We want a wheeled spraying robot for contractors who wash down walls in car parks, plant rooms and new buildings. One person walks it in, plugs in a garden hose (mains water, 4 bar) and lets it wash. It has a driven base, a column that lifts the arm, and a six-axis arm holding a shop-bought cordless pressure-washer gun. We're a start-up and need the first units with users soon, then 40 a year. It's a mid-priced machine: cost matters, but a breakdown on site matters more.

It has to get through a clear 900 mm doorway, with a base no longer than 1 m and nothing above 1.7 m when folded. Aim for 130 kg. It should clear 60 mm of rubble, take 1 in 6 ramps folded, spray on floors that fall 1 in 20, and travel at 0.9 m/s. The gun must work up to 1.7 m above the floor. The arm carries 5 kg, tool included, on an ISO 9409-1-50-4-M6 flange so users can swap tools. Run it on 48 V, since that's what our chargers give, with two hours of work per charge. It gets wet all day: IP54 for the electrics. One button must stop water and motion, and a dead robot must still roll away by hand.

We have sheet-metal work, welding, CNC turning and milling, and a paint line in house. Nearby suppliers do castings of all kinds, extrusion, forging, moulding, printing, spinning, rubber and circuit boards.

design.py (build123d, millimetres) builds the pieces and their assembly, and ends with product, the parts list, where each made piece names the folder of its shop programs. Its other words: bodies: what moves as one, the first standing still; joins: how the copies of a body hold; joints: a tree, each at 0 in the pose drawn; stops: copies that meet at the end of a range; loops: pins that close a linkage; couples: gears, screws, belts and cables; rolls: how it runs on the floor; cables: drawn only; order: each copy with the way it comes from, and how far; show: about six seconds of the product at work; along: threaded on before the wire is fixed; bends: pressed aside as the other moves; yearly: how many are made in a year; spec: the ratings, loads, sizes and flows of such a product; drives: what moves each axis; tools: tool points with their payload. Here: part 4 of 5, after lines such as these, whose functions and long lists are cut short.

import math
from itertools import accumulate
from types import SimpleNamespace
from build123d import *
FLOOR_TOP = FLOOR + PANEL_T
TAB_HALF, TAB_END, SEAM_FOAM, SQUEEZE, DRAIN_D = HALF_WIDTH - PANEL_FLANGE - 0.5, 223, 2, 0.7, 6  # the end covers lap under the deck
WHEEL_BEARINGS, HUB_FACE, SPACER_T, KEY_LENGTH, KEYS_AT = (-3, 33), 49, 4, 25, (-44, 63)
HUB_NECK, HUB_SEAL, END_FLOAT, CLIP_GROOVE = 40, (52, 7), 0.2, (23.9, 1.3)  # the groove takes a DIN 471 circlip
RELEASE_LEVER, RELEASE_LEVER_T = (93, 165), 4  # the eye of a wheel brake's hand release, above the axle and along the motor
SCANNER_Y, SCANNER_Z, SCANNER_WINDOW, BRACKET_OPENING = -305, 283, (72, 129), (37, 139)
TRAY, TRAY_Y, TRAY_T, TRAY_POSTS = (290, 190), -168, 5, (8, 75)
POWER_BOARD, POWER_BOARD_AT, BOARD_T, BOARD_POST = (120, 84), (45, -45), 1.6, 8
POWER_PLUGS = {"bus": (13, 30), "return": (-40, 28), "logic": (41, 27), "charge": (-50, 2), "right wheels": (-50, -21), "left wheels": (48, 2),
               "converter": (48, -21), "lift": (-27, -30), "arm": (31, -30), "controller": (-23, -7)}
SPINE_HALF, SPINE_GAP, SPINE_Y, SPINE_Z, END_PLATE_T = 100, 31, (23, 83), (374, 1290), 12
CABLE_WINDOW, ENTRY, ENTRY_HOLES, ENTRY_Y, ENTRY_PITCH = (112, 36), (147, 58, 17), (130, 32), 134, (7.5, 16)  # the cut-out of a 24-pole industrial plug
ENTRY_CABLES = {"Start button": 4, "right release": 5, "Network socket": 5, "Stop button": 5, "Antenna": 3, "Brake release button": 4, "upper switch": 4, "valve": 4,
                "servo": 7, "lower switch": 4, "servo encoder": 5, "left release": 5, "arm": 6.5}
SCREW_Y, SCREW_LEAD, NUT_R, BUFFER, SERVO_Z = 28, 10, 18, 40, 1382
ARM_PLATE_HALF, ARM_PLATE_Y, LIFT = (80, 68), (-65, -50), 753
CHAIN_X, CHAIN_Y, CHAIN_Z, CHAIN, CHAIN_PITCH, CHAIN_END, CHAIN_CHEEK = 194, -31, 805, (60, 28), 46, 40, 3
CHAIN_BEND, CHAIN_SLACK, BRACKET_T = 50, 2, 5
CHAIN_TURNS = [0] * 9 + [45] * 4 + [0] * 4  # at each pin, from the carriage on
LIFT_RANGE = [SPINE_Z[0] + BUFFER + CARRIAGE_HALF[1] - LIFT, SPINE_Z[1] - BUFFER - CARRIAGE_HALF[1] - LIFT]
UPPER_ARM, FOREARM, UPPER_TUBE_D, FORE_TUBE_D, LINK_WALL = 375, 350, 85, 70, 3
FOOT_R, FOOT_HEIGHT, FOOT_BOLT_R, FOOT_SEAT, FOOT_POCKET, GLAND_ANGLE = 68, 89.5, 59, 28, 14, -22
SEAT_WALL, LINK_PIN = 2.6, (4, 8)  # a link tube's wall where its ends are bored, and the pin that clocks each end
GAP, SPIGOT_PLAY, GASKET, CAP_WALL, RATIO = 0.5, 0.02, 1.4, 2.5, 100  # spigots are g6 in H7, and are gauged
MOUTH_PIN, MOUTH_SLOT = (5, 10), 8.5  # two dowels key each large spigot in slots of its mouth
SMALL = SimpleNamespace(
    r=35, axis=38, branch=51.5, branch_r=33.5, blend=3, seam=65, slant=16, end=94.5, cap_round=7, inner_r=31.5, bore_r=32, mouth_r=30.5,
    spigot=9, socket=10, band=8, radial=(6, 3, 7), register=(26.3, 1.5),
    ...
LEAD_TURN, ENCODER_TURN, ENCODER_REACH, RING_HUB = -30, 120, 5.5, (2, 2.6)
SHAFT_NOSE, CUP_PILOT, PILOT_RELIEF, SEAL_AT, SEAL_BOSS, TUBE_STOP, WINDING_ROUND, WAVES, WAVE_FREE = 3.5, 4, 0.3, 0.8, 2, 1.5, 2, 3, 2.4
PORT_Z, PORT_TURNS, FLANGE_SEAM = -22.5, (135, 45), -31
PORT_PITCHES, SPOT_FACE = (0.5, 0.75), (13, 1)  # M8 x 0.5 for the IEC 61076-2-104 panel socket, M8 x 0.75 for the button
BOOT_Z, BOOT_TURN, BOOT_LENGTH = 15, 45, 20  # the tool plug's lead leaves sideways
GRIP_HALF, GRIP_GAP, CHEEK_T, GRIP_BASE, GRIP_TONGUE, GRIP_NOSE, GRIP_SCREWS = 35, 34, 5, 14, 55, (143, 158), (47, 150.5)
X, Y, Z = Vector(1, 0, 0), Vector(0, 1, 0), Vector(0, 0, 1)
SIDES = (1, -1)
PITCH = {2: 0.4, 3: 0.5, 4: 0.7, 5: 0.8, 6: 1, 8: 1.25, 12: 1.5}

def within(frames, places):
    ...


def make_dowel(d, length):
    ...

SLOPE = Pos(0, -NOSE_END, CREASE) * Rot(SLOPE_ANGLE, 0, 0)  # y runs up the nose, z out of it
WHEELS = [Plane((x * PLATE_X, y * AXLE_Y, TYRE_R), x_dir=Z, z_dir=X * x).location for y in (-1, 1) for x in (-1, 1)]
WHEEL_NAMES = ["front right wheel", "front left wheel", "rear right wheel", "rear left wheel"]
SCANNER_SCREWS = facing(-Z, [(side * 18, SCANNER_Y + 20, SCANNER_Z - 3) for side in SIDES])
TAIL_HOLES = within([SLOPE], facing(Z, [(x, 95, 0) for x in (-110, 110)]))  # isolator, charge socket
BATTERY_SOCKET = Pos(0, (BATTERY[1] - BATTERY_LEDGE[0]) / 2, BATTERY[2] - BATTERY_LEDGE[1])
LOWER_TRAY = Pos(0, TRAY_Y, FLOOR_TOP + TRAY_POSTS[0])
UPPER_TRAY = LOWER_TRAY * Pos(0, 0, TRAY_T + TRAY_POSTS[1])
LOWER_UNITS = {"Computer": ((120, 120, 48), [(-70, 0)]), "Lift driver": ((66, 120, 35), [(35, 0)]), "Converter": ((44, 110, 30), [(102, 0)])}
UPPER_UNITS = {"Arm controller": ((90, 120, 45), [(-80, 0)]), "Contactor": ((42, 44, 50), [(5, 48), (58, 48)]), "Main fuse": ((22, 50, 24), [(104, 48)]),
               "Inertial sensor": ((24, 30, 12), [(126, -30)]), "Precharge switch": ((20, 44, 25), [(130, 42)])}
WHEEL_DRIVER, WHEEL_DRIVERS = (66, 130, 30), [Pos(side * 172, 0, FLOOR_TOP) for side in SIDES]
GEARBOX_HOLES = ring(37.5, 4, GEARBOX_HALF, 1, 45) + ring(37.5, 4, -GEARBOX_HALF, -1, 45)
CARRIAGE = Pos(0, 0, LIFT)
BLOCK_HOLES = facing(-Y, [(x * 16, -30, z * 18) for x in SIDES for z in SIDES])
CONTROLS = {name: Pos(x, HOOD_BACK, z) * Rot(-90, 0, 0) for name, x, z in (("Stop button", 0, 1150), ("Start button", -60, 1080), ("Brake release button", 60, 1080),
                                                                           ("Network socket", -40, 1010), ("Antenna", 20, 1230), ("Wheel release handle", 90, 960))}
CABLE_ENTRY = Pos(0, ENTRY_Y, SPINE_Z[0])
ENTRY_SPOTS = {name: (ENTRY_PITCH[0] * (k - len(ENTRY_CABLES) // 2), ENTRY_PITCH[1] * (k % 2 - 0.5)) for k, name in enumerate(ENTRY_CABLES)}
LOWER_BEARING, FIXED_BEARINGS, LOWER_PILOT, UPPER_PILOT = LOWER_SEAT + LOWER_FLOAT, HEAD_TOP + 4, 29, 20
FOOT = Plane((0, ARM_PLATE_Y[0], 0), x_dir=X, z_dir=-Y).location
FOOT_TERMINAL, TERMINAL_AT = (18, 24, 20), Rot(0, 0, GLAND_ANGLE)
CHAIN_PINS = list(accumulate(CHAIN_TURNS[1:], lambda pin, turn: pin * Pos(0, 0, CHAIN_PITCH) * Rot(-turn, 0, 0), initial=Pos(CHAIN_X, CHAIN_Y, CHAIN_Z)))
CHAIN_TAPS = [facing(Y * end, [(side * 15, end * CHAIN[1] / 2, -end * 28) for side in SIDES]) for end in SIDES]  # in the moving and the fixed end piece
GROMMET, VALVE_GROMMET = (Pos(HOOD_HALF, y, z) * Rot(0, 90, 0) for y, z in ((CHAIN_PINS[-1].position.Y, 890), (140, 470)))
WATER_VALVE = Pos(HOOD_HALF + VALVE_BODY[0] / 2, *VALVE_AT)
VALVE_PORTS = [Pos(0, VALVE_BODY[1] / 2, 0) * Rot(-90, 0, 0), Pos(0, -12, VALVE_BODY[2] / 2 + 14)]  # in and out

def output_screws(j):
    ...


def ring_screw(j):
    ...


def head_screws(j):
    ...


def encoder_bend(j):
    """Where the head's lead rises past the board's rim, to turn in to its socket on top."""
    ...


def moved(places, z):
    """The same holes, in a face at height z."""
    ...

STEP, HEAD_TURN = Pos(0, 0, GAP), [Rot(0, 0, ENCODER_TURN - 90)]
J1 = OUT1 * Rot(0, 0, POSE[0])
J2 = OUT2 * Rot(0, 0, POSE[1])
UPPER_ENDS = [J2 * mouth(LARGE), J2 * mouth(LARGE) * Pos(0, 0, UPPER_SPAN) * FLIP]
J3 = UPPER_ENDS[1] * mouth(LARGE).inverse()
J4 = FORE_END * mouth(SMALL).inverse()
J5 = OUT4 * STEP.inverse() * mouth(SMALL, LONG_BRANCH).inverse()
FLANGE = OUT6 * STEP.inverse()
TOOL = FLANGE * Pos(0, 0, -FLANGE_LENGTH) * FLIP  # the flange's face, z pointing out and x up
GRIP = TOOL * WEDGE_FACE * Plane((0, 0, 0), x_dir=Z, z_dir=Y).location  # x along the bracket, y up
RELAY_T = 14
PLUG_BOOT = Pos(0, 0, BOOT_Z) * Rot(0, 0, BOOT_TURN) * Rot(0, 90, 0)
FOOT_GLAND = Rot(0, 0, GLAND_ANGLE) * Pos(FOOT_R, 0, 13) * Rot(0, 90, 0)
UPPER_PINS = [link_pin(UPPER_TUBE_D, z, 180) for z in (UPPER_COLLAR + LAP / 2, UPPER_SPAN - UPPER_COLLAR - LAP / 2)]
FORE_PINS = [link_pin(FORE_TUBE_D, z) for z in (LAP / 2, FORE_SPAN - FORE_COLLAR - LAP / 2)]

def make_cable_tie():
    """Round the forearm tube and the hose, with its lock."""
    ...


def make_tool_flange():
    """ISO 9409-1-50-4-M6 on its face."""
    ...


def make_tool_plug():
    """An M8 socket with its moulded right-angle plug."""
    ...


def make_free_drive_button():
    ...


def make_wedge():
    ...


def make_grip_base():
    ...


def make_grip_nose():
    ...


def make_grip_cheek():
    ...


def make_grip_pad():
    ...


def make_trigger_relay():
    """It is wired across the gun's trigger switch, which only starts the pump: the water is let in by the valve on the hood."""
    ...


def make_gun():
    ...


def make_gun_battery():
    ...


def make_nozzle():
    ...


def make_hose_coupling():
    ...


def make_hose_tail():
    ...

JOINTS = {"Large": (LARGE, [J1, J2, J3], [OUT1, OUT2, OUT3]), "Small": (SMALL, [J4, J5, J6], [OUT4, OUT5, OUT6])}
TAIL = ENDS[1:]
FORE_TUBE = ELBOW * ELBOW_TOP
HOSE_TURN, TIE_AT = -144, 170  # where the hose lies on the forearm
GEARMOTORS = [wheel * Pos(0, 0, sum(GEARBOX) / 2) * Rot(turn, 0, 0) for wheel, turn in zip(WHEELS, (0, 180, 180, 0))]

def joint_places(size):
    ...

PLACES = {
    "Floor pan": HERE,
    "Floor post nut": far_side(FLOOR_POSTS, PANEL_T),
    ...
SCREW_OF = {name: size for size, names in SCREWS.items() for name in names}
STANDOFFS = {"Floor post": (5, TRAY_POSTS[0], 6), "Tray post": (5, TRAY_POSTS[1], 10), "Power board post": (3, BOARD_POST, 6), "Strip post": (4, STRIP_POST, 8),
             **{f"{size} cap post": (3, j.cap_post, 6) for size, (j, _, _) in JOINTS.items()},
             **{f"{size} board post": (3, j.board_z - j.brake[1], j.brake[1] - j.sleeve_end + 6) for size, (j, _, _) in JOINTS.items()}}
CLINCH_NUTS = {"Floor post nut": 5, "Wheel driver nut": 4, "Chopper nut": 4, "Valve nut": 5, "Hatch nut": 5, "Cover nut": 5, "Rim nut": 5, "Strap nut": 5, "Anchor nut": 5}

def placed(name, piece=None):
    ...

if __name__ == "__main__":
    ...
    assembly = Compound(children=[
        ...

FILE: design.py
        *placed("Cable tie", make_cable_tie()),  # Cable tie
        *placed("Tool flange", make_tool_flange()),  # Tool flange
        *placed("Tool plug", make_tool_plug()),  # Tool plug
        *placed("Free-drive button", make_free_drive_button()),  # Free-drive button
        *placed("Wedge", make_wedge()),  # Wedge
        *placed("Wedge dowel", make_dowel(6, 16)),  # Wedge dowel
        *placed("Wedge bolt"),  # Wedge bolt
        *placed("Grip base", make_grip_base()),  # Grip base
        *placed("Grip bolt"),  # Grip bolt
        *placed("Grip nose", make_grip_nose()),  # Grip nose
        *placed("Grip cheek", make_grip_cheek()),  # Grip cheek
        *placed("Grip pad", make_grip_pad()),  # Grip pad
        *placed("Cheek screw"),  # Cheek screw
        *placed("Trigger relay", make_trigger_relay()),  # Trigger relay
        *placed("Relay screw"),  # Relay screw
        *placed("Gun", make_gun()),  # Gun
        *placed("Gun battery", make_gun_battery()),  # Gun battery
        *placed("Nozzle", make_nozzle()),  # Nozzle
        *placed("Hose coupling", make_hose_coupling()),  # Hose coupling
        *placed("Hose tail", make_hose_tail()),  # Hose tail
    ])


# ---------------------------------------------------------------- the product
def of(*names, share=None):
    """The copies of these pieces; share (k, n) takes the k-th of n equal parts of each."""
    k, n = share or (0, 1)
    return [f"{name}-{i + 1}" for name in names for i in range(k * len(PLACES[name]) // n, (k + 1) * len(PLACES[name]) // n)]


def place_of(copy):
    name, _, number = copy.rpartition("-")
    return PLACES[name][int(number) - 1]


def point(frame, *at):
    return [round(v, 3) for v in (frame * Pos(*at)).position]


def way(frame, direction=Z):
    return [round(v, 6) for v in (frame * Pos(direction)).position - frame.position]


def made(material, finish, *names, **more):
    return {name: {"folder": name.lower().replace(" white", "").replace(" ", "_"), "material": material, "finish": finish, **more} for name in names}


def bought(name, what, finish, material, grams, threads=(), **more):
    return {name: {"bought": what, "finish": finish, "material": material, "grams": grams, **({"threads": list(threads)} if threads else {}), **more}}


def thread(d, z0, z1, male=False, pitch=None, at=Location()):
    return {"male": male, "d": d, "pitch": pitch or PITCH[d], "from": point(at, 0, 0, z0), "to": point(at, 0, 0, z1)}


def taps(places, d, depth):
    return [thread(d, 0, -depth, at=place) for place in places]


BLUE, BLUE_PLASTIC, NAVY, WHITE, GREEN = "#0b46c4 paint", "#0a38a8 paint", "#0a2f8c paint", "#f2f2f0 paint", "#12b51c paint"
BLACK, GUN_BLACK, RED, GREY_BOX, BLACK_CHROME = "#151515 paint", "#1b1b1d plastic", "#a81c2c plastic", "#55595e paint", "black chrome"
STEEL, SHEET, ALU, ALU_SHEET, C45, HARD = "mild steel S235", "steel DC01", "aluminium 6061-T6", "aluminium 5052-H32", "steel C45", "bearing steel 100Cr6"


def lip_seal(name, *sizes):
    return {name: {"bought": "radial shaft lip seal %g x %g x %g" % sizes, "finish": "black rubber", "material": "rubber NBR"}}


def joint_pieces(size, gear, watts, hold, grams):
    j = JOINTS[size][0]
    name = lambda piece: f"{size} {piece}"
    reducer, motor = f"strain wave reducer size {gear}, {RATIO}:1, cup type component set with Oldham hub", f"frameless servo motor {2 * j.stator[1]:g} mm, 48 V {watts} W"
    roller = f"crossed roller bearing {2 * j.bearing_r[0]:g} x {2 * j.bore_r} x {j.bearing[1] - j.bearing[0]} with mounting holes and register"
    brake, ball = f"spring-applied brake 48 V 5 W, {hold} N m", {25: "BEARING 6805", 17: "BEARING 6803"}[j.ball[0]]
    tube_ball = "sealed ball bearing %s, %g x %g x %g" % ({15: "6702", 9: "679"}[j.tube_ball[0]], *j.tube_ball)
    return {
        **made("aluminium 7075-T6", "aluminium", name("output flange")),
        **made(ALU, "aluminium", *map(name, ("gear case", "motor sleeve", "end bell"))),
        **made("stainless steel 304", "steel", name("cable tube")),
        **made(C45, "steel", name("rotor shaft")),
        **made("PA12", BLUE_PLASTIC, name("cap")),
        **made("foam", "black rubber", name("cap gasket")),
        **made("silicone", "#9a9c9e plastic", name("band")),
        **made("silicone", "#ececea plastic", name("white band")),
        **made("FR4", "#14602c plastic", name("joint board")),
        **bought(name("circular spline"), reducer, "steel", "alloy steel 42CrMo4", grams[0]),
        **bought(name("flexspline"), reducer, "steel", "alloy steel 42CrMo4", grams[1], taps(moved(output_screws(j), j.bearing[1]), j.hub[2], j.boss[1])),
        **bought(name("wave generator"), reducer, "steel", HARD, grams[2]),
        **bought(name("roller bearing outer"), roller, "steel", HARD, grams[3]),
        **bought(name("roller bearing inner"), roller, "steel", HARD, grams[4]),
        **bought(name("stator"), motor, "copper", "electrical steel M270-35A", grams[5]),
        **bought(name("magnet ring"), motor, "blackened steel", STEEL, grams[6]),
        **bought(name("brake"), brake, "zinc steel", STEEL, grams[7], taps(moved(within(HEAD_TURN, head_screws(j)), j.brake[2]), 2, 4.2)),
        **bought(name("brake disc"), brake, "blackened steel", STEEL, grams[8]),
        **bought(name("motor encoder ring"), "incremental encoder magnet ring", "blackened steel", STEEL, grams[9]),
        **bought(name("output encoder ring"), "absolute encoder magnet ring on a hub, 19 bit", "blackened steel", STEEL, 1.5 * grams[9], taps([ring_screw(j)], 2, RING_HUB[0])),
        **bought(name("encoder head"), "double magnetic encoder read head 3.3 V, SPI", GUN_BLACK, "PBT-GF30", 3),
        **bought(name("rotor spring"), f"wave spring washer for a {j.ball[1]} mm bearing, strip {j.wave_strip[0]} x {j.wave_strip[1]}, free height {WAVE_FREE}", "steel", "spring steel", grams[10], flexible=True),
        **lip_seal(name("output seal"), *j.output_seal),
        **lip_seal(name("rotor seal"), *j.rotor_seal),
        **lip_seal(name("tube seal"), *j.tube_seal),
        **{name(f"tube bearing {race}"): {"bought": tube_ball, "finish": "steel", "material": HARD} for race in ("outer", "inner")},
        name("rotor bearing outer"): {"bought": ball},
        name("rotor bearing inner"): {"bought": ball},
        name("ring screw"): {"bought": "ISO4026 M2x2"},
    }


GEARMOTOR = "geared servo motor 48 V 400 W, right angle bevel gear, 50:1, hollow shaft 25, with encoder and parking brake 0.6 N m with hand release"
SERVO, BALL_SCREW = "servo motor 48 V 400 W, 60 flange, IP65, with brake and absolute encoder", f"ball screw 20 x {SCREW_LEAD} with flanged nut, wipers and machined ends, black chromed"
GUIDE, GUN = "linear guide, 20 mm profile rail with two sealed blocks, black chromed", "cordless pressure washer gun 21 V with electric trigger, battery, nozzle and hose coupling"
CHARGE_SOCKET = "charge socket 60 V 15 A, keyed, IP67, with screw cap"
CABLE_CHAIN, CHAIN_BLACK = f"cable chain {CHAIN[1]} x {CHAIN[0]}, pitch {CHAIN_PITCH}, with end pieces that have brass inserts", "#101010 plastic"
# Button heads, and all other screws that spray can reach, are A2-70; the radial screws of the arm lie dry under their bands.
STAINLESS = {"finish": "steel", "material": "stainless steel 304"}
SPLASHED = ("Axle screw", "Wheel bolt", "Strip screw", "Web bolt", "Foot bolt", "Large cap screw", "Small cap screw", "Wedge bolt", "Grip bolt", "Relay screw",
            "Housing bolt", "Column bolt", "Rail bolt", "Carriage bolt", "Nut bolt", "Lower housing bolt", "Gusset bolt", "Cleat bolt", "Switch screw", "Entry screw")
PANEL_THREAD = [thread(22, 0, -12, True, 1.5)]
PIECES = {
    **made(STEEL, BLACK, "Floor pan", "Battery hatch", "Lower rail", "Upper rail", "Cross tube", "Axle plate", "Column pad", "Deck pad", "Scanner bracket", "Backing bar",
           "Bumper horn", "Battery stop", "Clamp lug"),
    **made(STEEL, BLUE, "Side panel"),
    **made(SHEET, BLUE, "Deck", "Nose cover", "Tail cover"),
    **made(STEEL, GREEN, "Bumper", "Bumper stay"),
    **made(SHEET, "zinc steel", "Battery strap"),
    **made(STEEL, "zinc steel", "Axle washer"),
    **made(C45, "zinc steel", "Axle", "Wheel hub", "Axle spacer"),
    **made("rubber EPDM", "black rubber", "Grip pad"),
    **made("foam", "black rubber", "Seam gasket", "Chin gasket", "Scanner gasket", "Column gasket", "Clamp pad"),
    **made(ALU_SHEET, "aluminium", "Inner rim half", "Outer rim half", "Lower tray", "Upper tray", "Middle strip", "Chain anchor"),
    **made(ALU, "aluminium", "Outer strip", "Battery clamp"),
    **made("structural steel S355", "zinc steel", "Chain bracket"),
    **made(ALU, BLUE, "Cover cleat", "Foot cleat"),
    **made(ALU, "aluminium", "Bearing housing", "Foot plate", "Head plate", "Gusset", "Lower bearing housing", "Upper bearing housing", "Motor stand", "Nut block", "Strip bar", "Tool flange", "Wedge"),
    **made(ALU, BLACK, "Carriage plate", "Carriage web", "Arm plate"),
    **made("aluminium 6063-T6", BLACK, "Spine"),
    **made("acetal (POM)", "#0c0c0c plastic", "Dust strip"),
    **made(ALU_SHEET, BLUE, "Hood front", "Hood side", "Hood cable side", "Hood back"),
    **made(ALU_SHEET, NAVY, "Name plate"),
    # The castings are heat treated to T6 before they are bored; only the alloy is named
    **made("aluminium A356", WHITE, "Large housing", "Small housing", "Long housing", "Elbow"),
    **made(ALU, WHITE, "Arm foot", "Upper tube", "Forearm tube", "Forearm collar"),
    **made(ALU, "#b9bbbc paint", "Upper collar"),
    **made(ALU, BLUE, "Grip base", "Grip nose", "Grip cheek"),
    **made("FR4", "#14602c plastic", "Power board"),
    **joint_pieces("Large", 25, 400, 2, (200, 70, 150, 380, 420, 290, 100, 190, 25, 8, 1.9)),
    **joint_pieces("Small", 14, 100, 0.4, (42, 18, 30, 145, 78, 62, 22, 52, 8, 1.7, 0.5)),
    **bought("Tyre", "tyre 13 x 5.00-6, chevron tread, with inner tube, 1.4 bar", "black rubber", "rubber NR", 1900),
    **bought("Tyre valve", "TR13 valve of the inner tube", "black rubber", "rubber NR", 5),
    **bought("Gearmotor", GEARMOTOR, GREY_BOX, "aluminium A380", 3500, taps(GEARBOX_HOLES, 6, 12)),
    **bought("Gearmotor sleeve", GEARMOTOR, "steel", C45, 270),
    **bought("Key", f"parallel key DIN 6885 A 8 x 7 x {KEY_LENGTH}", "steel", C45, 10),
    **bought("Axle circlip", "circlip DIN 471 25 x 1.2", "blackened steel", "spring steel", 2),
    **bought("Drain valve", f"duckbill drain valve for a {DRAIN_D} mm hole", "black rubber", "rubber EPDM", 0.2),
    **{name: {"bought": "polyurethane seam sealant", "finish": BLUE, "material": "rubber"} for name in ("Corner seal", "Relief seal")},
    **bought("Bumper plug", "ribbed end plug for 25 mm tube", "#12b51c plastic", "LDPE", 3),
    **bought("Scanner", "planar laser scanner 24 V 4 W, Ethernet", GUN_BLACK, "PC", 170, taps(within([Pos(0, -SCANNER_Y, 3 - SCANNER_Z)], SCANNER_SCREWS), 4, 8)),
    **bought("Stop button", "emergency stop button 22 mm, two break contacts 24 V 6 A", "#c0181e plastic", "PA6", 60, PANEL_THREAD),
    **bought("Isolator", "battery isolator switch 48 V 100 A", "#c0181e plastic", "PA6", 110, PANEL_THREAD),
    **bought("Start button", "start and reset push button 22 mm, IP65, one make contact 24 V", "#1c8a3a plastic", "PA6", 30, PANEL_THREAD),
    **bought("Brake release button", "hold-to-run push button 22 mm, IP65, two make contacts 60 V 1 A", "#d8a818 plastic", "PA6", 30, PANEL_THREAD),
    **bought("Wheel release handle", "pull handle 22 mm with return spring and twin Bowden cables", "#2050b0 plastic", "PA6-GF30", 90, PANEL_THREAD),
    **bought("Network socket", "RJ45 panel socket 22 mm, IP67, with cap", GUN_BLACK, "PA6", 20, PANEL_THREAD),
    **bought("Antenna", "Wi-Fi puck antenna 2.4 and 5 GHz, IP67", GUN_BLACK, "ABS", 35, PANEL_THREAD),
    **bought("Charge socket", CHARGE_SOCKET, "zinc steel", "zinc", 45, PANEL_THREAD),
    **bought("Charge cap", CHARGE_SOCKET, GUN_BLACK, "PA6", 6),
    **lip_seal("Hub seal", HUB_NECK, *HUB_SEAL),
    **bought("Panel nut", "panel nut M22 x 1.5", GUN_BLACK, "PA6", 3, [thread(22, 0, 6, pitch=1.5)]),
    **bought("Battery", "lithium iron phosphate battery 48 V 30 Ah, 100 A peak, with protection board and thermistor", "#24364a plastic", "ABS V0", 13500,
             [thread(25, 0, 14, True, 1.5, BATTERY_SOCKET)]),
    **bought("Battery plug", "two-pole battery plug 60 V 120 A, keyed, IP67, with screw collar", "#c8641e plastic", "PA6-GF30 V0", 90, [thread(25, 0, 15, pitch=1.5)]),
    **bought("Precharge switch", "precharge relay 48 V with force-guided contacts and a 22 ohm resistor, coil 24 V", GUN_BLACK, "PA6-GF30 V0", 45),
    **bought("Brake chopper", "brake chopper 48 V, clamps at 60 V, with resistor 2 ohm, 500 J a stop", "aluminium", ALU, 180),
    **bought("Wheel driver", "two-channel brushless driver 48 V 2 x 20 A, CAN, with brake outputs", BLACK, ALU, 420),
    **bought("Lift driver", "servo driver 48 V 20 A, CAN, with brake output and limit inputs", BLACK, ALU, 350),
    **bought("Computer", "fanless computer 12 V 30 W, Ethernet, Wi-Fi and CAN", GREY_BOX, ALU, 850),
    **bought("Converter", "DC converter 48 V to 24 V 6 A and 12 V 4 A", "aluminium", ALU, 260),
    **bought("Arm controller", "arm controller with safety relay 24 V 15 W, CAN and Ethernet", GREY_BOX, ALU, 520),
    **bought("Contactor", "DC contactor 48 V 100 A with mirror contact, coil 24 V 4 W", GUN_BLACK, "PA6-GF30 V0", 200),
    **bought("Main fuse", "bolt-down fuse 58 V 80 A in its holder", GUN_BLACK, "PA6-GF30 V0", 45),
    **bought("Inertial sensor", "inertial sensor 12 V 0.5 W, CAN, with two tilt switch outputs", "#c8641e paint", ALU, 25),
    **bought("Guide rail", GUIDE, BLACK_CHROME, HARD, 1950),
    **bought("Guide block", GUIDE, BLACK_CHROME, HARD, 300, taps(BLOCK_HOLES, 5, 8.5)),
    **bought("Ball screw", BALL_SCREW, BLACK_CHROME, HARD, 2150, [thread(15, FIXED_BEARINGS + 18, FIXED_BEARINGS + 28, True, 1)]),
    **bought("Ball nut", BALL_SCREW, BLACK_CHROME, HARD, 330),
    **bought("Locknut", "bearing locknut M15 x 1", "blackened steel", C45, 12, [thread(15, 0, 8, pitch=1)]),
    **bought("Coupling", "clamp disc coupling 12 to 14", "aluminium", ALU, 60),
    **bought("Servo", SERVO, BLACK, ALU, 1500),
    **bought("Servo shaft", SERVO, "steel", C45, 105),
    **bought("Buffer", f"rubber buffer 20 x {BUFFER} with M6 stud", "black rubber", "rubber NR", 20, [thread(6, 0, -10, True)]),
    **bought("Limit switch", "inductive proximity sensor 24 V 10 mA, IP67, 4 mm on all metals", GUN_BLACK, "PBT-GF30", 30),
    **{f"Fixed bearing {race}": {"bought": "angular contact ball bearing 7002, 15 x 32 x 9", "finish": "steel", "material": HARD, "grams": grams} for race, grams in (("outer", 20), ("inner", 10))},
    **{f"{name} bearing {race}": {"bought": f"BEARING {size}", **kind} for name, size, kind in (("Wheel", 6005, {}), ("Floating", 6002, {**STAINLESS, "material": "stainless steel 420"})) for race in ("outer", "inner")},
    **bought("Chain moving end", CABLE_CHAIN, CHAIN_BLACK, "PA6-GF30", 24, taps(CHAIN_TAPS[0], 5, 6)),
    **bought("Chain link", CABLE_CHAIN, CHAIN_BLACK, "PA6-GF30", 28),
    **bought("Chain fixed end", CABLE_CHAIN, CHAIN_BLACK, "PA6-GF30", 24, taps(CHAIN_TAPS[1], 5, 6)),
    **bought("Foot terminal", "keyed plug and socket with flange, five poles, 60 V 30 A", "#d8a818 plastic", "PA6", 14),
    **bought("Grommet", "slit grommet for a 16 mm hole and a 6.5 mm cable", "black rubber", "rubber EPDM", 2),
    **bought("Valve grommet", "slit grommet for a 16 mm hole and a 4 mm cable", "black rubber", "rubber EPDM", 2),
    **bought("Cable entry", "split cable entry frame for a %g x %g cut-out, IP65, with gasket and inserts" % CABLE_WINDOW, GUN_BLACK, "PA6-GF30", 140),
    **bought("Slot brush", "strip brush with self-adhesive plastic back, nylon bristles 60 long", "#0c0c0c plastic", "PA6", 70, flexible=True),
    **bought("Hose inlet", "garden-hose nipple M12 x 1", "brass", "brass CW617N", 40, [thread(12, 0, -9, True, 1)]),
    **bought("Water valve", "solenoid valve 24 V 6 W, normally closed, 6 mm bore, 10 bar, IP65, push-in outlet for 8 mm hose", "brass", "brass CW617N", 330,
             [thread(12, 0, -11, pitch=1, at=VALVE_PORTS[0])]),
    **bought("Cable tie", "cable tie 4.5 x 300", "#ececea plastic", "PA6", 2, flexible=True),

    **bought("Tool plug", "M8 panel socket with O-ring and right-angle plug, four poles, IP67", GUN_BLACK, "PA6", 14, [thread(8, 0, -6, True, PORT_PITCHES[0])]),
    **bought("Free-drive button", "push button 8 mm with O-ring, 24 V, IP67", GUN_BLACK, "PA6", 4, [thread(8, 0, -6, True, PORT_PITCHES[1])]),
    **bought("Trigger relay", "potted solid-state relay, input 12 V 10 mA, output 30 V 20 A", GUN_BLACK, "ABS V0", 14),
    **bought("Gun", GUN, GUN_BLACK, "PA6-GF30", 950),
    **bought("Gun battery", GUN, "#222224 plastic", "ABS V0", 420),
    **bought("Nozzle", GUN, RED, "PA6-GF30", 35),
    **bought("Hose coupling", GUN, RED, "ABS", 14),
    **bought("Hose tail", GUN, GUN_BLACK, "ABS", 10),
    **{name: {"bought": size, **(STAINLESS if size.startswith("ISO7380") or name in SPLASHED else {})} for name, size in SCREW_OF.items()},
    "Axle screw": {"bought": f"{SCREW_OF['Axle screw']} with thread lock", **STAINLESS},  # pre-coated, DIN 267-27
    **{name: {"bought": f"hexagon standoff M{d} x {length:g}, male-female", "finish": "zinc steel", "material": STEEL,
              "threads": [thread(d, 0, -stud, True), thread(d, length, length - min(length - 1, 2.5 * d))]} for name, (d, length, stud) in STANDOFFS.items()},
    "Plate dowel": {"bought": "ISO2338 4x16"},
    **{f"{link} link pin": {"bought": "ISO2338 %gx%g" % LINK_PIN} for link in ("Upper", "Forearm")},
    **{name: {"bought": "ISO2338 %gx%g" % MOUTH_PIN} for name in ("Large mouth pin", "Upper collar pin")},
    **{name: {"bought": f"CLINCH M{d}"} for name, d in CLINCH_NUTS.items()},
    "Gland": {"bought": "GLAND M12"},
    "Foot dowel": {"bought": "ISO2338 6x20"},
    "Wedge dowel": {"bought": "ISO2338 6x16"},
}

# Each arm joint: size, share of that size's copies, the housing's body, the output's body, range from the pose, speed.
# Within these ranges the controller keeps the arm off the column, the base and itself. They are the bare arm's:
# with gun and hose on, the tool's settings hold J5 to 90 degrees each way from this pose, and J1, J4 and J6 to 45.
ARM = {"J1": ("Large", 0, "shoulder", "carriage", [-188, 172], 180), "J2": ("Large", 1, "upper arm", "shoulder", [-98, 82], 180),
       "J3": ("Large", 2, "upper arm", "forearm", [-243, 77], 225), "J4": ("Small", 0, "forearm", "wrist 1", [-113, 87], 225),
       "J5": ("Small", 1, "wrist 1", "wrist 2", [-183, 177], 225), "J6": ("Small", 2, "wrist 2", "tool", [-360, 360], 225)}
HOUSINGS = dict(zip(ARM, of("Large housing") + ["Small housing-1", "Long housing-1", "Small housing-2"]))
BANDS = dict(zip(ARM, of("Large band") + ["Small band-1", "Small white band-2", "Small band-2"]))
MOUTHS = dict(zip(ARM, ["Arm foot-1", "Large housing-1", "Elbow-1", "Long housing-1", "Small housing-2", "Tool flange-1"]))
TURNING = ("Gearmotor sleeve", "Wheel bearing inner", "Axle", "Key", "Axle circlip", "Axle spacer", "Axle washer", "Axle screw", "Wheel hub",
           "Inner rim half", "Outer rim half", "Rim nut", "Rim screw", "Tyre", "Tyre valve", "Wheel bolt")
BODIES = {
    "base": [],
    **{name: of(*TURNING, share=(k, 4)) for k, name in enumerate(WHEEL_NAMES)},
    "lift screw": of("Ball screw", "Floating bearing inner", "Fixed bearing inner", "Locknut", "Coupling", "Servo shaft"),
    "carriage": of("Guide block", "Ball nut", "Nut block", "Nut bolt", "Carriage plate", "Carriage bolt", "Carriage web", "Arm plate", "Web bolt", "Chain bracket",
                   "Chain bracket screw", "Chain moving end", "Arm foot", "Foot bolt", "Foot dowel", "Gland", "Foot terminal", "Terminal screw", "Chain end screw"),
    **{f"chain link {k + 1}": [link] for k, link in enumerate(of("Chain link"))},
    "shoulder": [],
    "upper arm": of("Upper collar", "Upper tube", "Upper link pin", "Upper collar screw", "Upper collar pin", "Large white band"),
    "forearm": of("Elbow", "Forearm tube", "Forearm link pin", "Forearm collar", "Forearm collar screw", "Cable tie") + ["Small white band-1"],
    "wrist 1": [],
    "wrist 2": [],
    "tool": of("Tool flange", "Tool plug", "Free-drive button", "Wedge", "Wedge dowel", "Wedge bolt", "Grip base", "Grip bolt", "Grip nose", "Grip cheek", "Grip pad",
               "Cheek screw", "Trigger relay", "Relay screw", "Gun", "Gun battery", "Nozzle", "Hose coupling", "Hose tail"),
}
AXES = [{"name": name, "type": "hinge", "on": "base", "moves": name, "at": point(wheel, 0, 0, 20), "axis": [1, 0, 0]} for name, wheel in zip(WHEEL_NAMES, WHEELS)] + [
    {"name": "lift", "type": "slide", "on": "base", "moves": "carriage", "at": [0, SPINE_Y[0] - 10, LIFT], "axis": [0, 0, 1], "range": LIFT_RANGE},
    {"name": "lift screw", "type": "hinge", "on": "base", "moves": "lift screw", "at": [0, SCREW_Y, FIXED_BEARINGS + 9], "axis": [0, 0, 1]}]
CHAIN_BODIES = ["carriage", *(name for name in BODIES if name.startswith("chain link")), "base"]
AXES += [{"name": f"chain pin {k}", "type": "hinge", "on": CHAIN_BODIES[k + 1], "moves": CHAIN_BODIES[k], "at": point(CHAIN_PINS[k], 0, 0, 0), "axis": [1, 0, 0],
          "range": [-CHAIN_SLACK - turn, CHAIN_BEND - turn], "limp": True} for k, turn in list(enumerate(CHAIN_TURNS))[:0:-1]]
# With 5 kg on, it tips at 14 degrees with the lift up and the arm out, and at 21 when stowed: lift down, arm folded as drawn. So it works on 5 degrees at most, and takes
# 1 in 5 only stowed. Above 5 degrees unstowed, or 12 stowed, the tilt outputs stop it, and it can then only stow or back off.
# Unstowed or on a slope, the drivers keep to 0.2 m/s and 0.5 m/s2; the rear wheels lift at 1.6 m/s2 or more, and a dead stop brings 3 J of the 11 that would tip it.
# Stowed on the level they ramp at 1.5 m/s2, against 3.9. The front brakes alone, 30 N m each at the wheel, hold 364 N against 297 N on 1 in 5.
DRIVES = [{"joint": name, "by": of("Gearmotor", "Gearmotor sleeve", share=(k, 4)), "rated": 30, "peak": 40, "speed": 360, "brake": True} for k, name in enumerate(WHEEL_NAMES)] + [
    {"joint": "lift", "by": ["Servo-1", "Servo shaft-1"], "rated": 700, "peak": 2000, "speed": 150, "brake": True}]
COUPLES = [{"follows": "lift screw", "drive": "lift", "ratio": -360 / SCREW_LEAD, "between": ["Ball screw-1", "Ball nut-1"], "unit": True}]
CLINCHED = [(("Floor post nut", "Wheel driver nut", "Chopper nut", "Hatch nut"), "Floor pan"), (("Cover nut",), "Side panel"), (("Rim nut",), "Inner rim half"),
            (("Strap nut",), "Battery strap"), (("Anchor nut", "Valve nut"), "Hood cable side")]
JOINS = [
    # MIG welds: frame and bumper
    *[[copy, "Floor pan-1", "weld"] for copy in of("Lower rail", "Battery stop", "Clamp lug") + of("Cross tube")[:1]],
    *[[horn, "Cross tube-1", "weld"] for horn in of("Bumper horn")],
    *[[cross, rail, "weld"] for cross in of("Cross tube")[:1] for rail in of("Lower rail")],
    *[[cross, rail, "weld"] for cross in of("Cross tube")[1:] for rail in of("Upper rail")],
    *[[plate, f"{rail} rail-{2 - k % 2}", "weld"] for k, plate in enumerate(of("Axle plate")) for rail in ("Lower", "Upper")],
    *[[pad, cross, "weld"] for pad, cross in zip(of("Deck pad", "Column pad"), of("Cross tube")[1:])],
    *[[stay, "Bumper-1", "weld"] for stay in of("Bumper stay")],
    # TIG welds, ground flush: hood
    *[[copy, side, "weld"] for k, side in enumerate(of("Hood cable side", "Hood side")) for copy in of("Hood front") + of("Cover cleat", "Foot cleat", share=(k, 2))],
    ["Name plate-1", "Hood front-1", "glue"],
    *[[valve, rim, "press"] for valve, rim in zip(of("Tyre valve"), of("Outer rim half"))],
    *[[plug, "Bumper-1", "press"] for plug in of("Bumper plug")],
    *[[nut, sheet, "press"] for nuts, sheets in CLINCHED for k, sheet in enumerate(of(sheets)) for nut in of(*nuts, share=(k, len(PLACES[sheets])))],
    *[[pad, seat, "glue"] for pad, seat in zip(of("Grip pad", "Clamp pad", "Seam gasket", "Chin gasket", "Scanner gasket", "Column gasket"),
                                              of("Grip cheek", "Battery clamp", "Nose cover", "Tail cover", "Nose cover", "Tail cover", "Nose cover", "Deck"))],
    *[[seal, sheet, "glue"] for seals, sheets in (("Corner seal", of("Side panel")), ("Relief seal", of("Nose cover", "Tail cover"))) for k, sheet in enumerate(sheets) for seal in of(seals, share=(k, 2))],
    *[[brush, "Strip bar-1", "glue"] for brush in of("Slot brush")],
    *[[valve, "Floor pan-1", "press"] for valve in of("Drain valve")],
    *[[seal, housing, "press"] for seal, housing in zip(of("Hub seal"), of("Bearing housing"))],
    *[[dowel, "Spine-1", "press"] for dowel in of("Plate dowel")],
    *[[pin, f"{link} tube-1", "press"] for link in ("Upper", "Forearm") for pin in of(f"{link} link pin")],
    *[[pin, f"{spigot}-{k // 2 + 1}", "press"] for pins, spigot in (("Large mouth pin", "Large output flange"), ("Upper collar pin", "Upper collar")) for k, pin in enumerate(of(pins))],
    *[[ring_, f"Axle-{k // 2 + 1}", "press"] for k, ring_ in enumerate(of("Wheel bearing inner"))],
    ["Floating bearing inner-1", "Ball screw-1", "press"],
    *[["Coupling-1", shaft, "clamp"] for shaft in of("Ball screw", "Servo shaft")],
    *[[dowel, "Arm plate-1", "press"] for dowel in of("Foot dowel")],
    ["Wedge dowel-1", "Wedge-1", "press"],
    # Epoxy: link tubes on their spigots
    *[[collar, "Upper tube-1", "glue"] for collar in of("Upper collar")],
    *[[end, "Forearm tube-1", "glue"] for end in of("Elbow", "Forearm collar")],
    *[[band, housing, "press"] for band, housing in zip(of("Large white band") + ["Small white band-1"], ("Large housing-2", "Large housing-3", "Small housing-1"))],
    ["Cable tie-1", "Forearm tube-1", "tie"],
]
for joint, (size, k, inner, outer, span, speed) in ARM.items():
    j, frame = JOINTS[size][0], JOINTS[size][1][k]
    fixed, rotor, output = (of(*group, share=(k, 3)) for group in joint_places(size))
    one = lambda piece: f"{size} {piece}-{k + 1}"
    on, moves = (outer, inner) if joint in ("J1", "J2") else (inner, outer)
    BODIES[inner] += [HOUSINGS[joint], *fixed]
    BODIES[outer] += [BANDS[joint], *output]
    BODIES[f"{joint} rotor"] = rotor
    AXES += [{"name": joint, "type": "hinge", "on": on, "moves": moves, "at": point(frame, 0, 0, sum(j.bearing) / 2), "axis": way(frame), "range": span},
             {"name": f"{joint} rotor", "type": "hinge", "on": inner, "moves": f"{joint} rotor", "at": point(frame, 0, 0, sum(j.stator[2:]) / 2), "axis": way(frame)}]
    rated, peak = {"Large": (102, 150), "Small": (11, 28)}[size]  # large: 1.27 N m x 100 x 0.8; small: the most that its gear bears on average
    DRIVES.append({"joint": joint, "by": [one("stator"), one("magnet ring")], "rated": rated, "peak": peak, "speed": speed, "brake": True})
    COUPLES.append({"follows": f"{joint} rotor", "drive": joint, "ratio": RATIO if on == outer else -RATIO, "between": [one("wave generator"), one("flexspline")], "unit": True})
    JOINS += [[one(a), one(b), "glue"] for a, b in (("stator", "motor sleeve"), ("magnet ring", "rotor shaft"), ("cable tube", "output flange"), ("motor encoder ring", "rotor shaft"))]
    JOINS += [[copy, one("rotor shaft"), "press"] for copy in of(*(f"{size} {p}" for p in ("wave generator", "rotor bearing inner", "brake disc", "tube seal", "tube bearing outer")), share=(k, 3))]
    JOINS += [[BANDS[joint], MOUTHS[joint], "press"], [one("rotor seal"), one("motor sleeve"), "press"], [one("output seal"), HOUSINGS[joint], "press"]]


# ---------------------------------------------------------------- order of assembly
def put(copies, direction=None, travel=60):
    return {"put": copies, "from": list(direction), "travel": travel} if direction is not None else {"put": copies}


def led(copies, *moves):
    """The way out of its place, in straight moves."""
    return {"put": copies, "path": [list(move) for move in moves]}


def driven(copies, travel=40):
    """Screws and studs come along their own axes; those that are parallel share a step."""
    steps = {}
    for copy in copies:
        steps.setdefault(tuple(round(v, 5) + 0 for v in way(place_of(copy))), []).append(copy)
    return [put(same, direction, travel) for direction, same in steps.items()]


def group(name, steps, direction=None, travel=60):
    """Built on the bench, then put in."""
    return [{"group": name, "steps": steps}, put([f"@{name}"], direction, travel)]


def stretched(copy):
    return {"put": [copy], "in_place": "opened"}


def caulked(copies):
    return {"put": copies, "in_place": "poured"}


def joint_steps(joint):
    """The wave generator is pressed onto the bare shaft, which is backed at its far end; the splines are then turned into mesh over it.
    Module and output screws are tightened crosswise while the rotor is turned; a joint passes if its drag is even over a turn of the output, which shows a centred mesh."""
    size, k = ARM[joint][:2]
    part = lambda *names: of(*(f"{size} {name}" for name in names), share=(k, 3))
    back = Vector(way(JOINTS[size][1][k]))
    balls = part("rotor bearing outer", "rotor bearing inner")
    rotor = [put(part("rotor shaft")), put(part("magnet ring"), back, 70), put(part("tube seal"), -back, 20), put(part("tube bearing outer", "tube bearing inner"), back, 20)]
    cartridge = [put(part("motor sleeve")), put(balls[::2], back), put(part("stator"), back), *group(f"{joint} rotor unit", rotor, back, 80), put(balls[1::2], back),
                 put(part("end bell"), back), put(part("rotor seal"), -back, 30), put(part("wave generator"), -back, 30), put(part("rotor spring"), back),
                 put(part("brake", "brake disc"), back), *driven(part("board post")), put(part("motor encoder ring"), back),
                 put(part("circular spline", "flexspline"), -back), put(part("gear case"), -back), *driven(part("gear screw"), 50),
                 put(part("roller bearing outer", "roller bearing inner"), -back)]
    flange = [put(part("output flange")), put(part("cable tube"), back, 40), *(driven(part("mouth pin"), 20) if size == "Large" else ())]
    return [put([HOUSINGS[joint]]), *group(f"{joint} cartridge", cartridge, -back, 130), *driven(part("module screw"), 50), put(part("output seal"), -back, 20),
            *group(f"{joint} flange", flange, -back, 140), *driven(part("output screw"), 50), put(part("output encoder ring"), back), *driven(part("ring screw"), 15),
            put(part("encoder head"), back), *driven(part("encoder screw")), put(part("joint board"), back), *driven(part("cap post"))]


def capped(joint):
    """The caps go on last. Each lead is threaded, with its plugs on, as its two joints meet, and is plugged in at the open boards.
    The wrist's supply leads go down the cable tubes with their two-way plug first."""
    size, k = ARM[joint][:2]
    part = lambda name: of(f"{size} {name}", share=(k, 3))
    back = way(JOINTS[size][1][k])
    return [put(part("cap gasket"), back, 70), put(part("cap"), back, 70), *driven(part("cap screw"))]


def closed(joint):
    size, k = ARM[joint][:2]
    return [*driven(of(f"{size} mouth screw", share=(k, 3)), 30), stretched(BANDS[joint])]


def drive_steps(k):
    """The housing's bolts are tightened last, so that the gearmotor takes its place from the axle."""
    part = lambda *names: of(*names, share=(k, 4))
    out, end = Vector(way(WHEELS[k])), Y * (1 if k > 1 else -1)
    balls, keys = part("Wheel bearing outer", "Wheel bearing inner"), part("Key")
    unit = [put(part("Bearing housing")), put(balls[::2], -out, 30), put(part("Axle"), out, 140), put(balls[1::2], out, 60), stretched(*part("Axle circlip")), put(part("Axle spacer"), out, 50),
            put(keys[:1], Z, 60), led(keys[1:], Z * 5, out * 60)]
    return [led(part("Gearmotor", "Gearmotor sleeve"), Z * 50, end * 330), *group(f"axle unit {k + 1}", unit, out, 100), *driven(part("Housing bolt"))]


def wheel_steps(k):
    part = lambda *names: of(*names, share=(k, 4))
    out = Vector(way(WHEELS[k]))
    wheel = [put(part("Tyre")), put(part("Inner rim half"), -out, 80), put(part("Rim nut"), -out, 70), put(part("Outer rim half"), out, 80), put(part("Rim screw"), out, 70),
             led(part("Tyre valve"), -Z * 6, out * 60)]
    return [put(part("Hub seal"), out, 50), put(part("Wheel hub"), out, 50), put(part("Axle washer"), out, 20), *driven(part("Axle screw")), *group(f"wheel {k + 1}", wheel, out, 100), *driven(part("Wheel bolt"), 80)]


def cover_seals(k):
    part = lambda name: of(name, share=(k, 2))
    return [caulked(part("Relief seal")), put(part("Seam gasket"), Z), *driven(part("Chin gasket"))]


def loaded_tray(level, units):
    return [put(of(f"{level} tray")), put(of(*units), Z), *driven(of(f"{level} unit screw"), 60)]


LOW_RAIL_BOLTS = [bolt for bolt in of("Rail bolt") if place_of(bolt).position.Z < LIFT + 100]
NOSE_OUT, TAIL_OUT = Vector(way(SLOPE)), Vector(way(TAIL[0] * SLOPE))
GRIP_SIDE, GRIP_AHEAD, TOOL_OUT = Vector(way(GRIP)), Vector(way(GRIP, X)), Vector(way(TOOL))
ORDER = [
    put(of("Floor pan")), *driven(of("Floor post nut", "Wheel driver nut", "Chopper nut", "Hatch nut"), 12), put(of("Lower rail"), Z, 90), put(of("Cross tube")[:1], Z, 90),
    put(of("Axle plate", "Bumper horn", "Battery stop", "Clamp lug"), Z, 90),
    *group("upper frame", [put(of("Upper rail")), put(of("Cross tube")[1:], Z), put(of("Column pad", "Deck pad"), Z)], Z),
    *driven(of("Drain valve"), 12), put(of("Wheel driver", "Brake chopper"), Z, 100), *driven(of("Wheel driver screw", "Chopper screw")),
    *[step for k in range(4) for step in drive_steps(k)],
    *[step for k in range(2) for step in ({"group": f"strap {k + 1}", "steps": [put([f"Battery strap-{k + 1}"]), put(of("Strap nut", share=(k, 2)), Z, 170)]},
                                          led([f"@strap {k + 1}"], Z * 50, Y * 340))],
    *driven(of("Strap screw")),
    *driven(of("Floor post")), {"group": "lower electronics", "steps": loaded_tray("Lower", LOWER_UNITS)}, led(["@lower electronics"], Z * 90, -Y * 320),
    *driven(of("Tray post")),
    {"group": "upper electronics", "steps": [*loaded_tray("Upper", UPPER_UNITS), *driven(of("Power board post")), put(of("Power board"), Z), *driven(of("Power board screw"))]},
    led(["@upper electronics"], Z * 10, -Y * 320), *driven(of("Tray screw")),
    *[step for k, side in enumerate(SIDES) for step in group(f"panel {k + 1}", [put([f"Side panel-{k + 1}"]), *driven(of("Cover nut", share=(k, 2)), 12), caulked(of("Corner seal", share=(k, 2)))], X * side, 120)],
    *driven(of("Panel screw")),
    *[step for k in range(4) for step in wheel_steps(k)],
    put(of("Deck"), Z), *driven(of("Deck screw")), put(of("Column gasket"), Z),
    *group("mast", [put(of("Spine")), *driven(of("Plate dowel"), 20), put(of("Foot plate"), -Z), put(of("Gusset"), Z, 30), *driven(of("Gusset bolt", "Foot plate bolt"))], Z), *driven(of("Column bolt")),
    put(of("Cable entry"), Z, 30), *driven(of("Entry screw")),
    *[put(of("Guide rail", "Guide block", share=(k, 2)), -Y, 90) for k in range(2)],
    put([bolt for bolt in of("Rail bolt") if bolt not in LOW_RAIL_BOLTS], -Y, 40), {**put(LOW_RAIL_BOLTS, -Y, 40), "aside": {runner: [0, 0, 200] for runner in of("Guide block")}},
    *group("screw drive", [put(of("Ball screw", "Ball nut")), put(of("Nut block"), Z, 640), *driven(of("Nut bolt")),
                           *group("lower bearing", [put(of("Lower bearing housing")), put(of("Floating bearing outer", "Floating bearing inner"), -Z, 30)], -Z, 30)], Z, 960),
    *driven(of("Lower housing bolt")),
    *driven(of("Buffer")[:2]), *group("head", [put(of("Head plate")), *driven(of("Buffer")[2:])], Z, 120), *driven(of("Head plate bolt")),
    put(of("Upper bearing housing"), Z), *[put(of("Fixed bearing outer", "Fixed bearing inner", share=(k, 2)), Z) for k in range(2)],
    put(of("Locknut"), Z), put(of("Motor stand"), Z), put(of("Coupling"), Z), put(of("Servo", "Servo shaft"), Z), *driven(of("Servo bolt"), 130),
    put(of("Carriage plate"), -Y), *driven(of("Carriage bolt")), put(of("Limit switch"), -Y), *driven(of("Switch screw"), 60),
    *driven(of("Strip post")), led(of("Strip bar"), Z * 5, -Y * 60), *driven(of("Bar screw")), put(of("Slot brush"), -Y), put(of("Dust strip"), -Y),
    put(of("Outer strip", "Middle strip"), -Y), *driven(of("Strip screw")),
    *group("hood", [put(of("Hood front")), put(of("Hood side"), -X), put(of("Hood cable side"), X), put(of("Cover cleat", "Foot cleat"), Y, 230), put(of("Name plate"), -Y),
                    put(of("Anchor nut", "Valve nut"), -X, 20), put(of("Grommet", "Valve grommet"), X, 20)], Z, 1180), *driven(of("Cleat bolt")),
    put(of("Carriage web"), -Y), *group("arm mount", [put(of("Arm plate")), put(of("Foot dowel"), -Y, 30)], -Y), *driven(of("Web bolt"), 70),
    put(of("Chain bracket"), X, 200), *driven(of("Chain bracket screw")),
    put(of("Chain anchor"), X, 90), *group("valve", [put(of("Water valve")), *driven(of("Hose inlet"))], X), *driven(of("Anchor screw", "Valve screw")),
    *group("chain", [put(of("Chain moving end")), *map(stretched, of("Chain link", "Chain fixed end"))], X, 90), *driven(of("Chain screw", "Chain end screw"), 20),
    put(of("Foot terminal"), -Y), *driven(of("Terminal screw")), *group("foot", [put(of("Arm foot")), *driven(of("Gland"))], -Y, 100), *driven(of("Foot bolt"), 100),
    *group("J1 unit", joint_steps("J1"), way(J1)), *closed("J1"),
    *group("J2 unit", joint_steps("J2"), way(J2)), *closed("J2"),
    *group("upper link", [put(of("Upper tube")), *[put([copy], -Vector(way(place_of(copy)))) for copy in of("Upper collar")],
                          put(of("Upper link pin"), way(UPPER_ENDS[0] * UPPER_PINS[0]), 20), *driven(of("Upper collar pin"), 20)], way(UPPER_ENDS[0])),
    *driven(of("Upper collar screw", share=(0, 2)), 12), stretched("Large white band-1"),
    *group("J3 unit", joint_steps("J3"), way(UPPER_ENDS[0])), *driven(of("Upper collar screw", share=(1, 2)), 12), stretched("Large white band-2"),
    *group("fore link", [put(of("Elbow")), put(of("Forearm tube"), way(FORE_TUBE)), put(of("Forearm collar"), way(FORE_TUBE)),
                         put(of("Forearm link pin"), way(FORE_TUBE * FORE_PINS[0]), 20)], -Vector(way(J3))), *closed("J3"),
    *group("J4 unit", joint_steps("J4"), way(FORE_TUBE)), *driven(of("Forearm collar screw"), 12), stretched("Small white band-1"),
    *group("J5 unit", joint_steps("J5"), -Vector(way(J4))), *closed("J4"),
    *group("J6 unit", joint_steps("J6"), -Vector(way(J5))), *closed("J5"),
    put(of("Tool flange"), TOOL_OUT), *closed("J6"), *driven(of("Tool plug", "Free-drive button"), 20), *[step for joint in ARM for step in capped(joint)],
    *group("wedge", [put(of("Wedge")), put(of("Wedge dowel"), -TOOL_OUT, 20)], TOOL_OUT), *driven(of("Wedge bolt")),
    put(of("Grip base"), GRIP_AHEAD), *driven(of("Grip bolt"), 70), put(of("Trigger relay"), -Vector(way(GRIP, Y))), *driven(of("Relay screw")),
    *group("far cheek", [put(["Grip cheek-1"]), put(["Grip pad-1"], -GRIP_SIDE)], GRIP_SIDE), put(of("Grip nose"), GRIP_AHEAD),
    *driven(of("Cheek screw", share=(0, 2))), put(of("Gun", "Gun battery", "Nozzle", "Hose coupling", "Hose tail"), -GRIP_SIDE, 100),
    *group("near cheek", [put(["Grip cheek-2"]), put(["Grip pad-2"], GRIP_SIDE)], -GRIP_SIDE), *driven(of("Cheek screw", share=(1, 2))),
    {"put": of("Cable tie"), "in_place": "tied"},
    put(of("Battery"), Y, 440), *group("clamp", [put(of("Battery clamp")), put(of("Clamp pad"), -Y)], Y, 120), *driven(of("Clamp bolt")), *driven(of("Battery plug"), 25),
    put(of("Battery hatch"), Y, 120), *driven(of("Hatch screw")),
    *group("nose", [put(of("Nose cover")), *cover_seals(0), put(of("Scanner gasket"), -NOSE_OUT), put(of("Scanner bracket"), -NOSE_OUT), *driven(of("Bracket screw")), put(of("Scanner"), -Y, 80), *driven(of("Scanner screw"), 15),
                    *group("bumper", [put(of("Bumper")), put(of("Bumper stay"), Y), *driven(of("Bumper plug"))], -Y), put(of("Backing bar"), Y), *driven(of("Stay bolt"))], -Y, 150),
    *group("tail", [put(of("Tail cover")), *cover_seals(1), put(of("Isolator", "Charge socket", "Charge cap"), TAIL_OUT), put(of("Panel nut")[:2], -TAIL_OUT)], Y, 150),
    *driven(of("Cover screw"), 20),
    *group("back", [put(of("Hood back")), put(of(*CONTROLS), Y), put(of("Panel nut")[2:], -Y)], Y, 280), *driven(of("Hood screw")),
]


# ---------------------------------------------------------------- cables and hose
BEND, BOWDEN_BEND = 3.5, 40  # a bend's radius: a cable's in diameters, a Bowden cable's in mm
RED_LEAD, BLACK_LEAD, BLUE_LEAD, GREY_LEAD = "#b01818 plastic", "black rubber", "#2050b0 plastic", "#77797c plastic"


def laid(body, d, *corners, frame=Location()):
    """Straight runs and round bends, as stations: body, point, direction and the side toward which cores lie."""
    points, side = [(frame * Pos(c)).position for c in corners], Vector(way(frame, Y))
    ways = [(b - a).normalized() for a, b in zip(points, points[1:])]
    stations = [(points[0], ways[0])]
    for corner, a, b in zip(points[1:], ways, ways[1:]):
        half, r = math.radians(a.get_angle(b) / 2), BEND * d
        crown = [(corner + (b - a).normalized() * (r / math.cos(half) - r), (a + b).normalized())] * (half > 0.4)
        stations += [(corner - a * r * math.tan(half), a), *crown, (corner + b * r * math.tan(half), b)]
    stations.append((points[-1], ways[-1]))
    return [(body, p, w, side) for k, (p, w) in enumerate(stations) if not k or (p - stations[k - 1][0]).length > 0.5]


def hanging(before, after, *stations):
    """A free length between two stations, through (body, point)."""
    points = [before[1], *(Vector(p) for _, p in stations), after[1]]
    return [(body, p, ((p - a).normalized() + (b - p).normalized()).normalized(), Y) for (body, _), a, p, b in zip(stations, points, points[1:], points[2:])]


def backward(stations):
    return [(body, p, -w, side) for body, p, w, side in stations[::-1]]


def cable(d, stations, finish=BLACK_LEAD, aside=0):
    return {"d": round(d, 1), "finish": finish, "through": [[body, [round(v, 2) for v in p + side * aside], [round(v, 4) for v in w]] for body, p, w, side in stations]}


def wire(d, *corners, finish=BLACK_LEAD):
    return cable(d, laid("base", d, *corners), finish)


def hop(d, start, end, z, finish=BLACK_LEAD):
    return wire(d, start, (*start[:2], z), (*end[:2], z), end, finish=finish)


def twisted(*lengths):
    """Joins lengths of harness; the cores twist from one length to the next."""
    stations = list(lengths[0])
    for length in lengths[1:]:
        (body, p, w, a), (_, q, _, b) = stations[-1], length[0]
        stations += [(body, (p + q) / 2, w, (a + b + w.cross(a) * 0.01).normalized()), *length]
    return stations


def cores(j, *lengths, which=(1, -1, 0)):
    """The drive bus, its return, and the signal lead, which holds the CAN pair and the auxiliary rail."""
    return [cable(j.core_d, twisted(*lengths), {1: RED_LEAD, -1: BLACK_LEAD, 0: BLUE_LEAD}[k], 1.4 * k * j.core_d) for k in which]


def plug_z(j):
    return j.board_z + BOARD_T + j.plug_rise


def joint_of(joint):
    size, k, inner = ARM[joint][:3]
    return JOINTS[size][0], JOINTS[size][1][k], inner


def through_shaft(joint):
    """From the board's inner plug down the cable tube."""
    j, frame, body = joint_of(joint)
    return laid(body, j.core_d, (-j.board_hole - 2, 0, plug_z(j)), (0, 0, plug_z(j)), (0, 0, j.brake[2] - 10), frame=frame)


def through_branch(joint):
    """From the board's outer plug, past the motor and into the branch."""
    j, frame, body = joint_of(joint)
    return laid(body, j.core_d, (j.board_flat - 1, 0, plug_z(j)), (j.lead_r, 0, plug_z(j)), (j.lead_r, 0, j.axis), (j.branch - 4, 0, j.axis), frame=frame)


def joint_leads(joint):
    """Motor, brake and encoder head. The motor's lead leaves by the notches in end bell and brake: straight into a socket under the large board, or round the small one's edge.
    The encoder's lead loops round the board's rim to a keyed socket on top, and is plugged once the board is on."""
    j, frame, body = joint_of(joint)
    over = lambda d: [(j.lead_r, plug_z(j)), (j.lead_r - BEND * d - 1, plug_z(j))]
    motor, low = j.core_d + 0.3, j.brake[1] + 1.5
    runs = ((LEAD_TURN, motor, [*j.lead_way, *over(motor) * (j is SMALL)]), (-LEAD_TURN, 1.6, [(j.brake_r, low), (j.lead_r, low), *over(1.6)]))
    leads = [cable(d, laid(body, d, *[(r, 0, z) for r, z in corners], frame=frame * Rot(0, 0, turn))) for turn, d, corners in runs]
    (x, rim), low, high = encoder_bend(j), j.brake[2] + 0.8, plug_z(j)
    loop = [(x * math.tan(math.radians(ENCODER_TURN)), low), (rim, low), (rim, high), (rim - ENCODER_REACH, high)]
    return [*leads, cable(1.2, laid(body, 1.1, *[(x, y, z) for y, z in loop], frame=frame), GREY_LEAD)]


def along_chain(x):
    return [(body, Vector(point(pin, x, 0, CHAIN_PITCH / 2)), -Vector(way(pin)), Y) for body, pin in zip(CHAIN_BODIES[:0:-1], CHAIN_PINS[::-1])]


def behind(hole, x=0):
    """The terminal of a part in the tail cover, and the first bend behind it."""
    return [point(TAIL[0] * TAIL_HOLES[hole], x, 0, z) for z in (-40, -54)]


def through_entry(name, low=290):
    """Straight down through the foot plate's cable entry."""
    return [(*point(CABLE_ENTRY, *ENTRY_SPOTS[name], 0)[:2], z) for z in (440, low)]


def to_lift_driver(name, x, *corners):
    """Down the column, forward under the deck, and down in front of the trays."""
    return wire(ENTRY_CABLES[name], *corners, *through_entry(name), (x, -270, 290), (x, -270, 118), (x, -228, 118))


def from_control(name, *corners, finish=BLACK_LEAD):
    """From a part in the hood's back, down through the cable entry and forward under the deck."""
    return wire(ENTRY_CABLES[name], point(CONTROLS[name], 0, 0, -40), point(CONTROLS[name], 0, 0, -72), *through_entry(name), *corners, finish=finish)


def wheel_release(name, k):
    """A Bowden cable for one side: its sheath pushes the rear brake's lever and its wire pulls the front one's."""
    handle, across = CONTROLS["Wheel release handle"], 8 * k - 4
    front, rear = ([point(motor, RELEASE_LEVER[0], RELEASE_LEVER[1] + side * RELEASE_LEVER_T / 2, 0) for side in SIDES] for motor in GEARMOTORS[k::2])
    top, low = through_entry(name, 305)
    sheath = laid("base", BOWDEN_BEND / BEND, point(handle, across, 0, -40), point(handle, across, 0, -107), top, low, (rear[1][0], low[1], rear[1][2]), rear[1])
    return [cable(ENTRY_CABLES[name], sheath), wire(1.6, rear[0], front[0], finish="steel")]


def to_lower_tray(d, plug, face):
    x, y, z = PLUG[plug]
    return wire(d, PLUG[plug], (x, y, 228), (x, -290, 228), (x, -290, 124), (x, face, 124))


PLUG = {name: point(PLACES["Power board"][0], *at, BOARD_T) for name, at in POWER_PLUGS.items()}
POLES = [point(PLACES["Battery plug"][0], side * 26, 0, 34) for side in SIDES]
BATTERY_LEAD_Y, BATTERY_LEAD_Z = POLES[0][1:]
FUSE_TOP, CONTACTOR_TOP, CONTROLLER_TOP, PRECHARGE_TOP, SENSOR_TOP = (
    point(UPPER_TRAY, 0, 0, TRAY_T + UPPER_UNITS[name][0][2])[2] for name in ("Main fuse", "Contactor", "Arm controller", "Precharge switch", "Inertial sensor"))
COMPUTER_TOP, CONVERTER_TOP = (point(LOWER_TRAY, 0, 0, TRAY_T + LOWER_UNITS[name][0][2])[2] for name in ("Computer", "Converter"))
DRIVER_TOP, CHAIN_REAR, CHAIN_LANE = FLOOR_TOP + WHEEL_DRIVER[2], GROMMET.position.Y, 12
ARM_CABLE = [
    *laid("base", 6.5, PLUG["arm"], (*PLUG["arm"][:2], 290), *through_entry("arm")[::-1], (70, 105, 700), (115, CHAIN_REAR, 790), (115, CHAIN_REAR, GROMMET.position.Z),
          (CHAIN_X - CHAIN_LANE, CHAIN_REAR, GROMMET.position.Z), (CHAIN_X - CHAIN_LANE, CHAIN_REAR, 970)), *along_chain(-CHAIN_LANE),
    *laid("carriage", 6.5, (CHAIN_X - CHAIN_LANE, CHAIN_Y, 780), (CHAIN_X - CHAIN_LANE, CHAIN_Y, 742), *(point(CARRIAGE * FOOT * FOOT_GLAND, 0, 0, z) for z in (80, FOOT_TERMINAL[0] / 2 - FOOT_R)))]
SWITCH_WAYS = [("lower switch", 49, [(122, 180, 440)]), ("upper switch", 30, [(122, 100, 1200), (0, 100, 1100)])]
HOSE_ENDS = [("carriage", Vector(CHAIN_X + CHAIN_LANE, CHAIN_Y, 765), -Z, Y), ("tool", Vector(point(PLACES["Hose tail"][0], 0, 0, 30)), -Vector(way(PLACES["Hose tail"][0])), Y)]
HOSE_TIE = laid("forearm", 8, *[(FORE_TUBE_D / 2 + 4.5, 0, z) for z in (TIE_AT - 13, TIE_AT + 17)], frame=FORE_TUBE * Rot(0, 0, HOSE_TURN))
VALVE_OUT = point(WATER_VALVE * VALVE_PORTS[1], 0, 0, 0)
HOSE = [
    *laid("base", 8, VALVE_OUT, (*VALVE_OUT[:2], 760), (CHAIN_X + CHAIN_LANE, CHAIN_REAR, 900), (CHAIN_X + CHAIN_LANE, CHAIN_REAR, 970)), *along_chain(CHAIN_LANE), HOSE_ENDS[0],
    *hanging(HOSE_ENDS[0], HOSE_TIE[0], ("carriage", (188, -50, 716)), ("carriage", (102, -110, 765)), ("shoulder", (18, -175, 812)), ("shoulder", (-42, -210, 812)),
             ("shoulder", (-58, -262, 793)), ("shoulder", (-62, -305, 748)), ("upper arm", (-64, -420, 722)), ("upper arm", (-85, -520, 715)), ("upper arm", (-97, -595, 716)), ("forearm", (-82, -635, 753)), ("forearm", (-70, -646, 810)),
             ("forearm", (-48, -622, 880)), ("forearm", (-55, -616, 955))), *HOSE_TIE,
    *hanging(HOSE_TIE[-1], HOSE_ENDS[1], ("forearm", (-114, -619, 1116)), ("wrist 1", (-168, -632, 1160)), ("tool", (-233, -637, 1194)), ("tool", (-285, -642, 1177)),
             ("tool", (-335, -640, 1143)), ("tool", (-390, -624, 1116)), ("tool", (-435, -600, 1126))), HOSE_ENDS[1]]
FOOT_LOOP = [(x, 0, z) for x, z in ((0, FOOT_HEIGHT - 4), (0, 68), (34, 68), (34, 49), (-34, 49), (-34, 31), (0, 31), (0, FOOT_TERMINAL[2]))]  # slack to plug in before J1 closes the foot
TOOL_PORT = [laid("tool", SMALL.core_d, (0, 0, -4), (0, 0, PORT_Z), (SMALL.r - SPOT_FACE[1] - 6, 0, PORT_Z), frame=FLANGE * Rot(0, 0, turn)) for turn in PORT_TURNS]
TOOL_LEAD = [*(point(PLACES["Tool plug"][0] * PLUG_BOOT, 0, 0, BOOT_LENGTH + z) for z in (0, 10)), *(point(GRIP, 33, -GRIP_HALF - RELAY_T - drop, -7) for drop in (16, 0))]
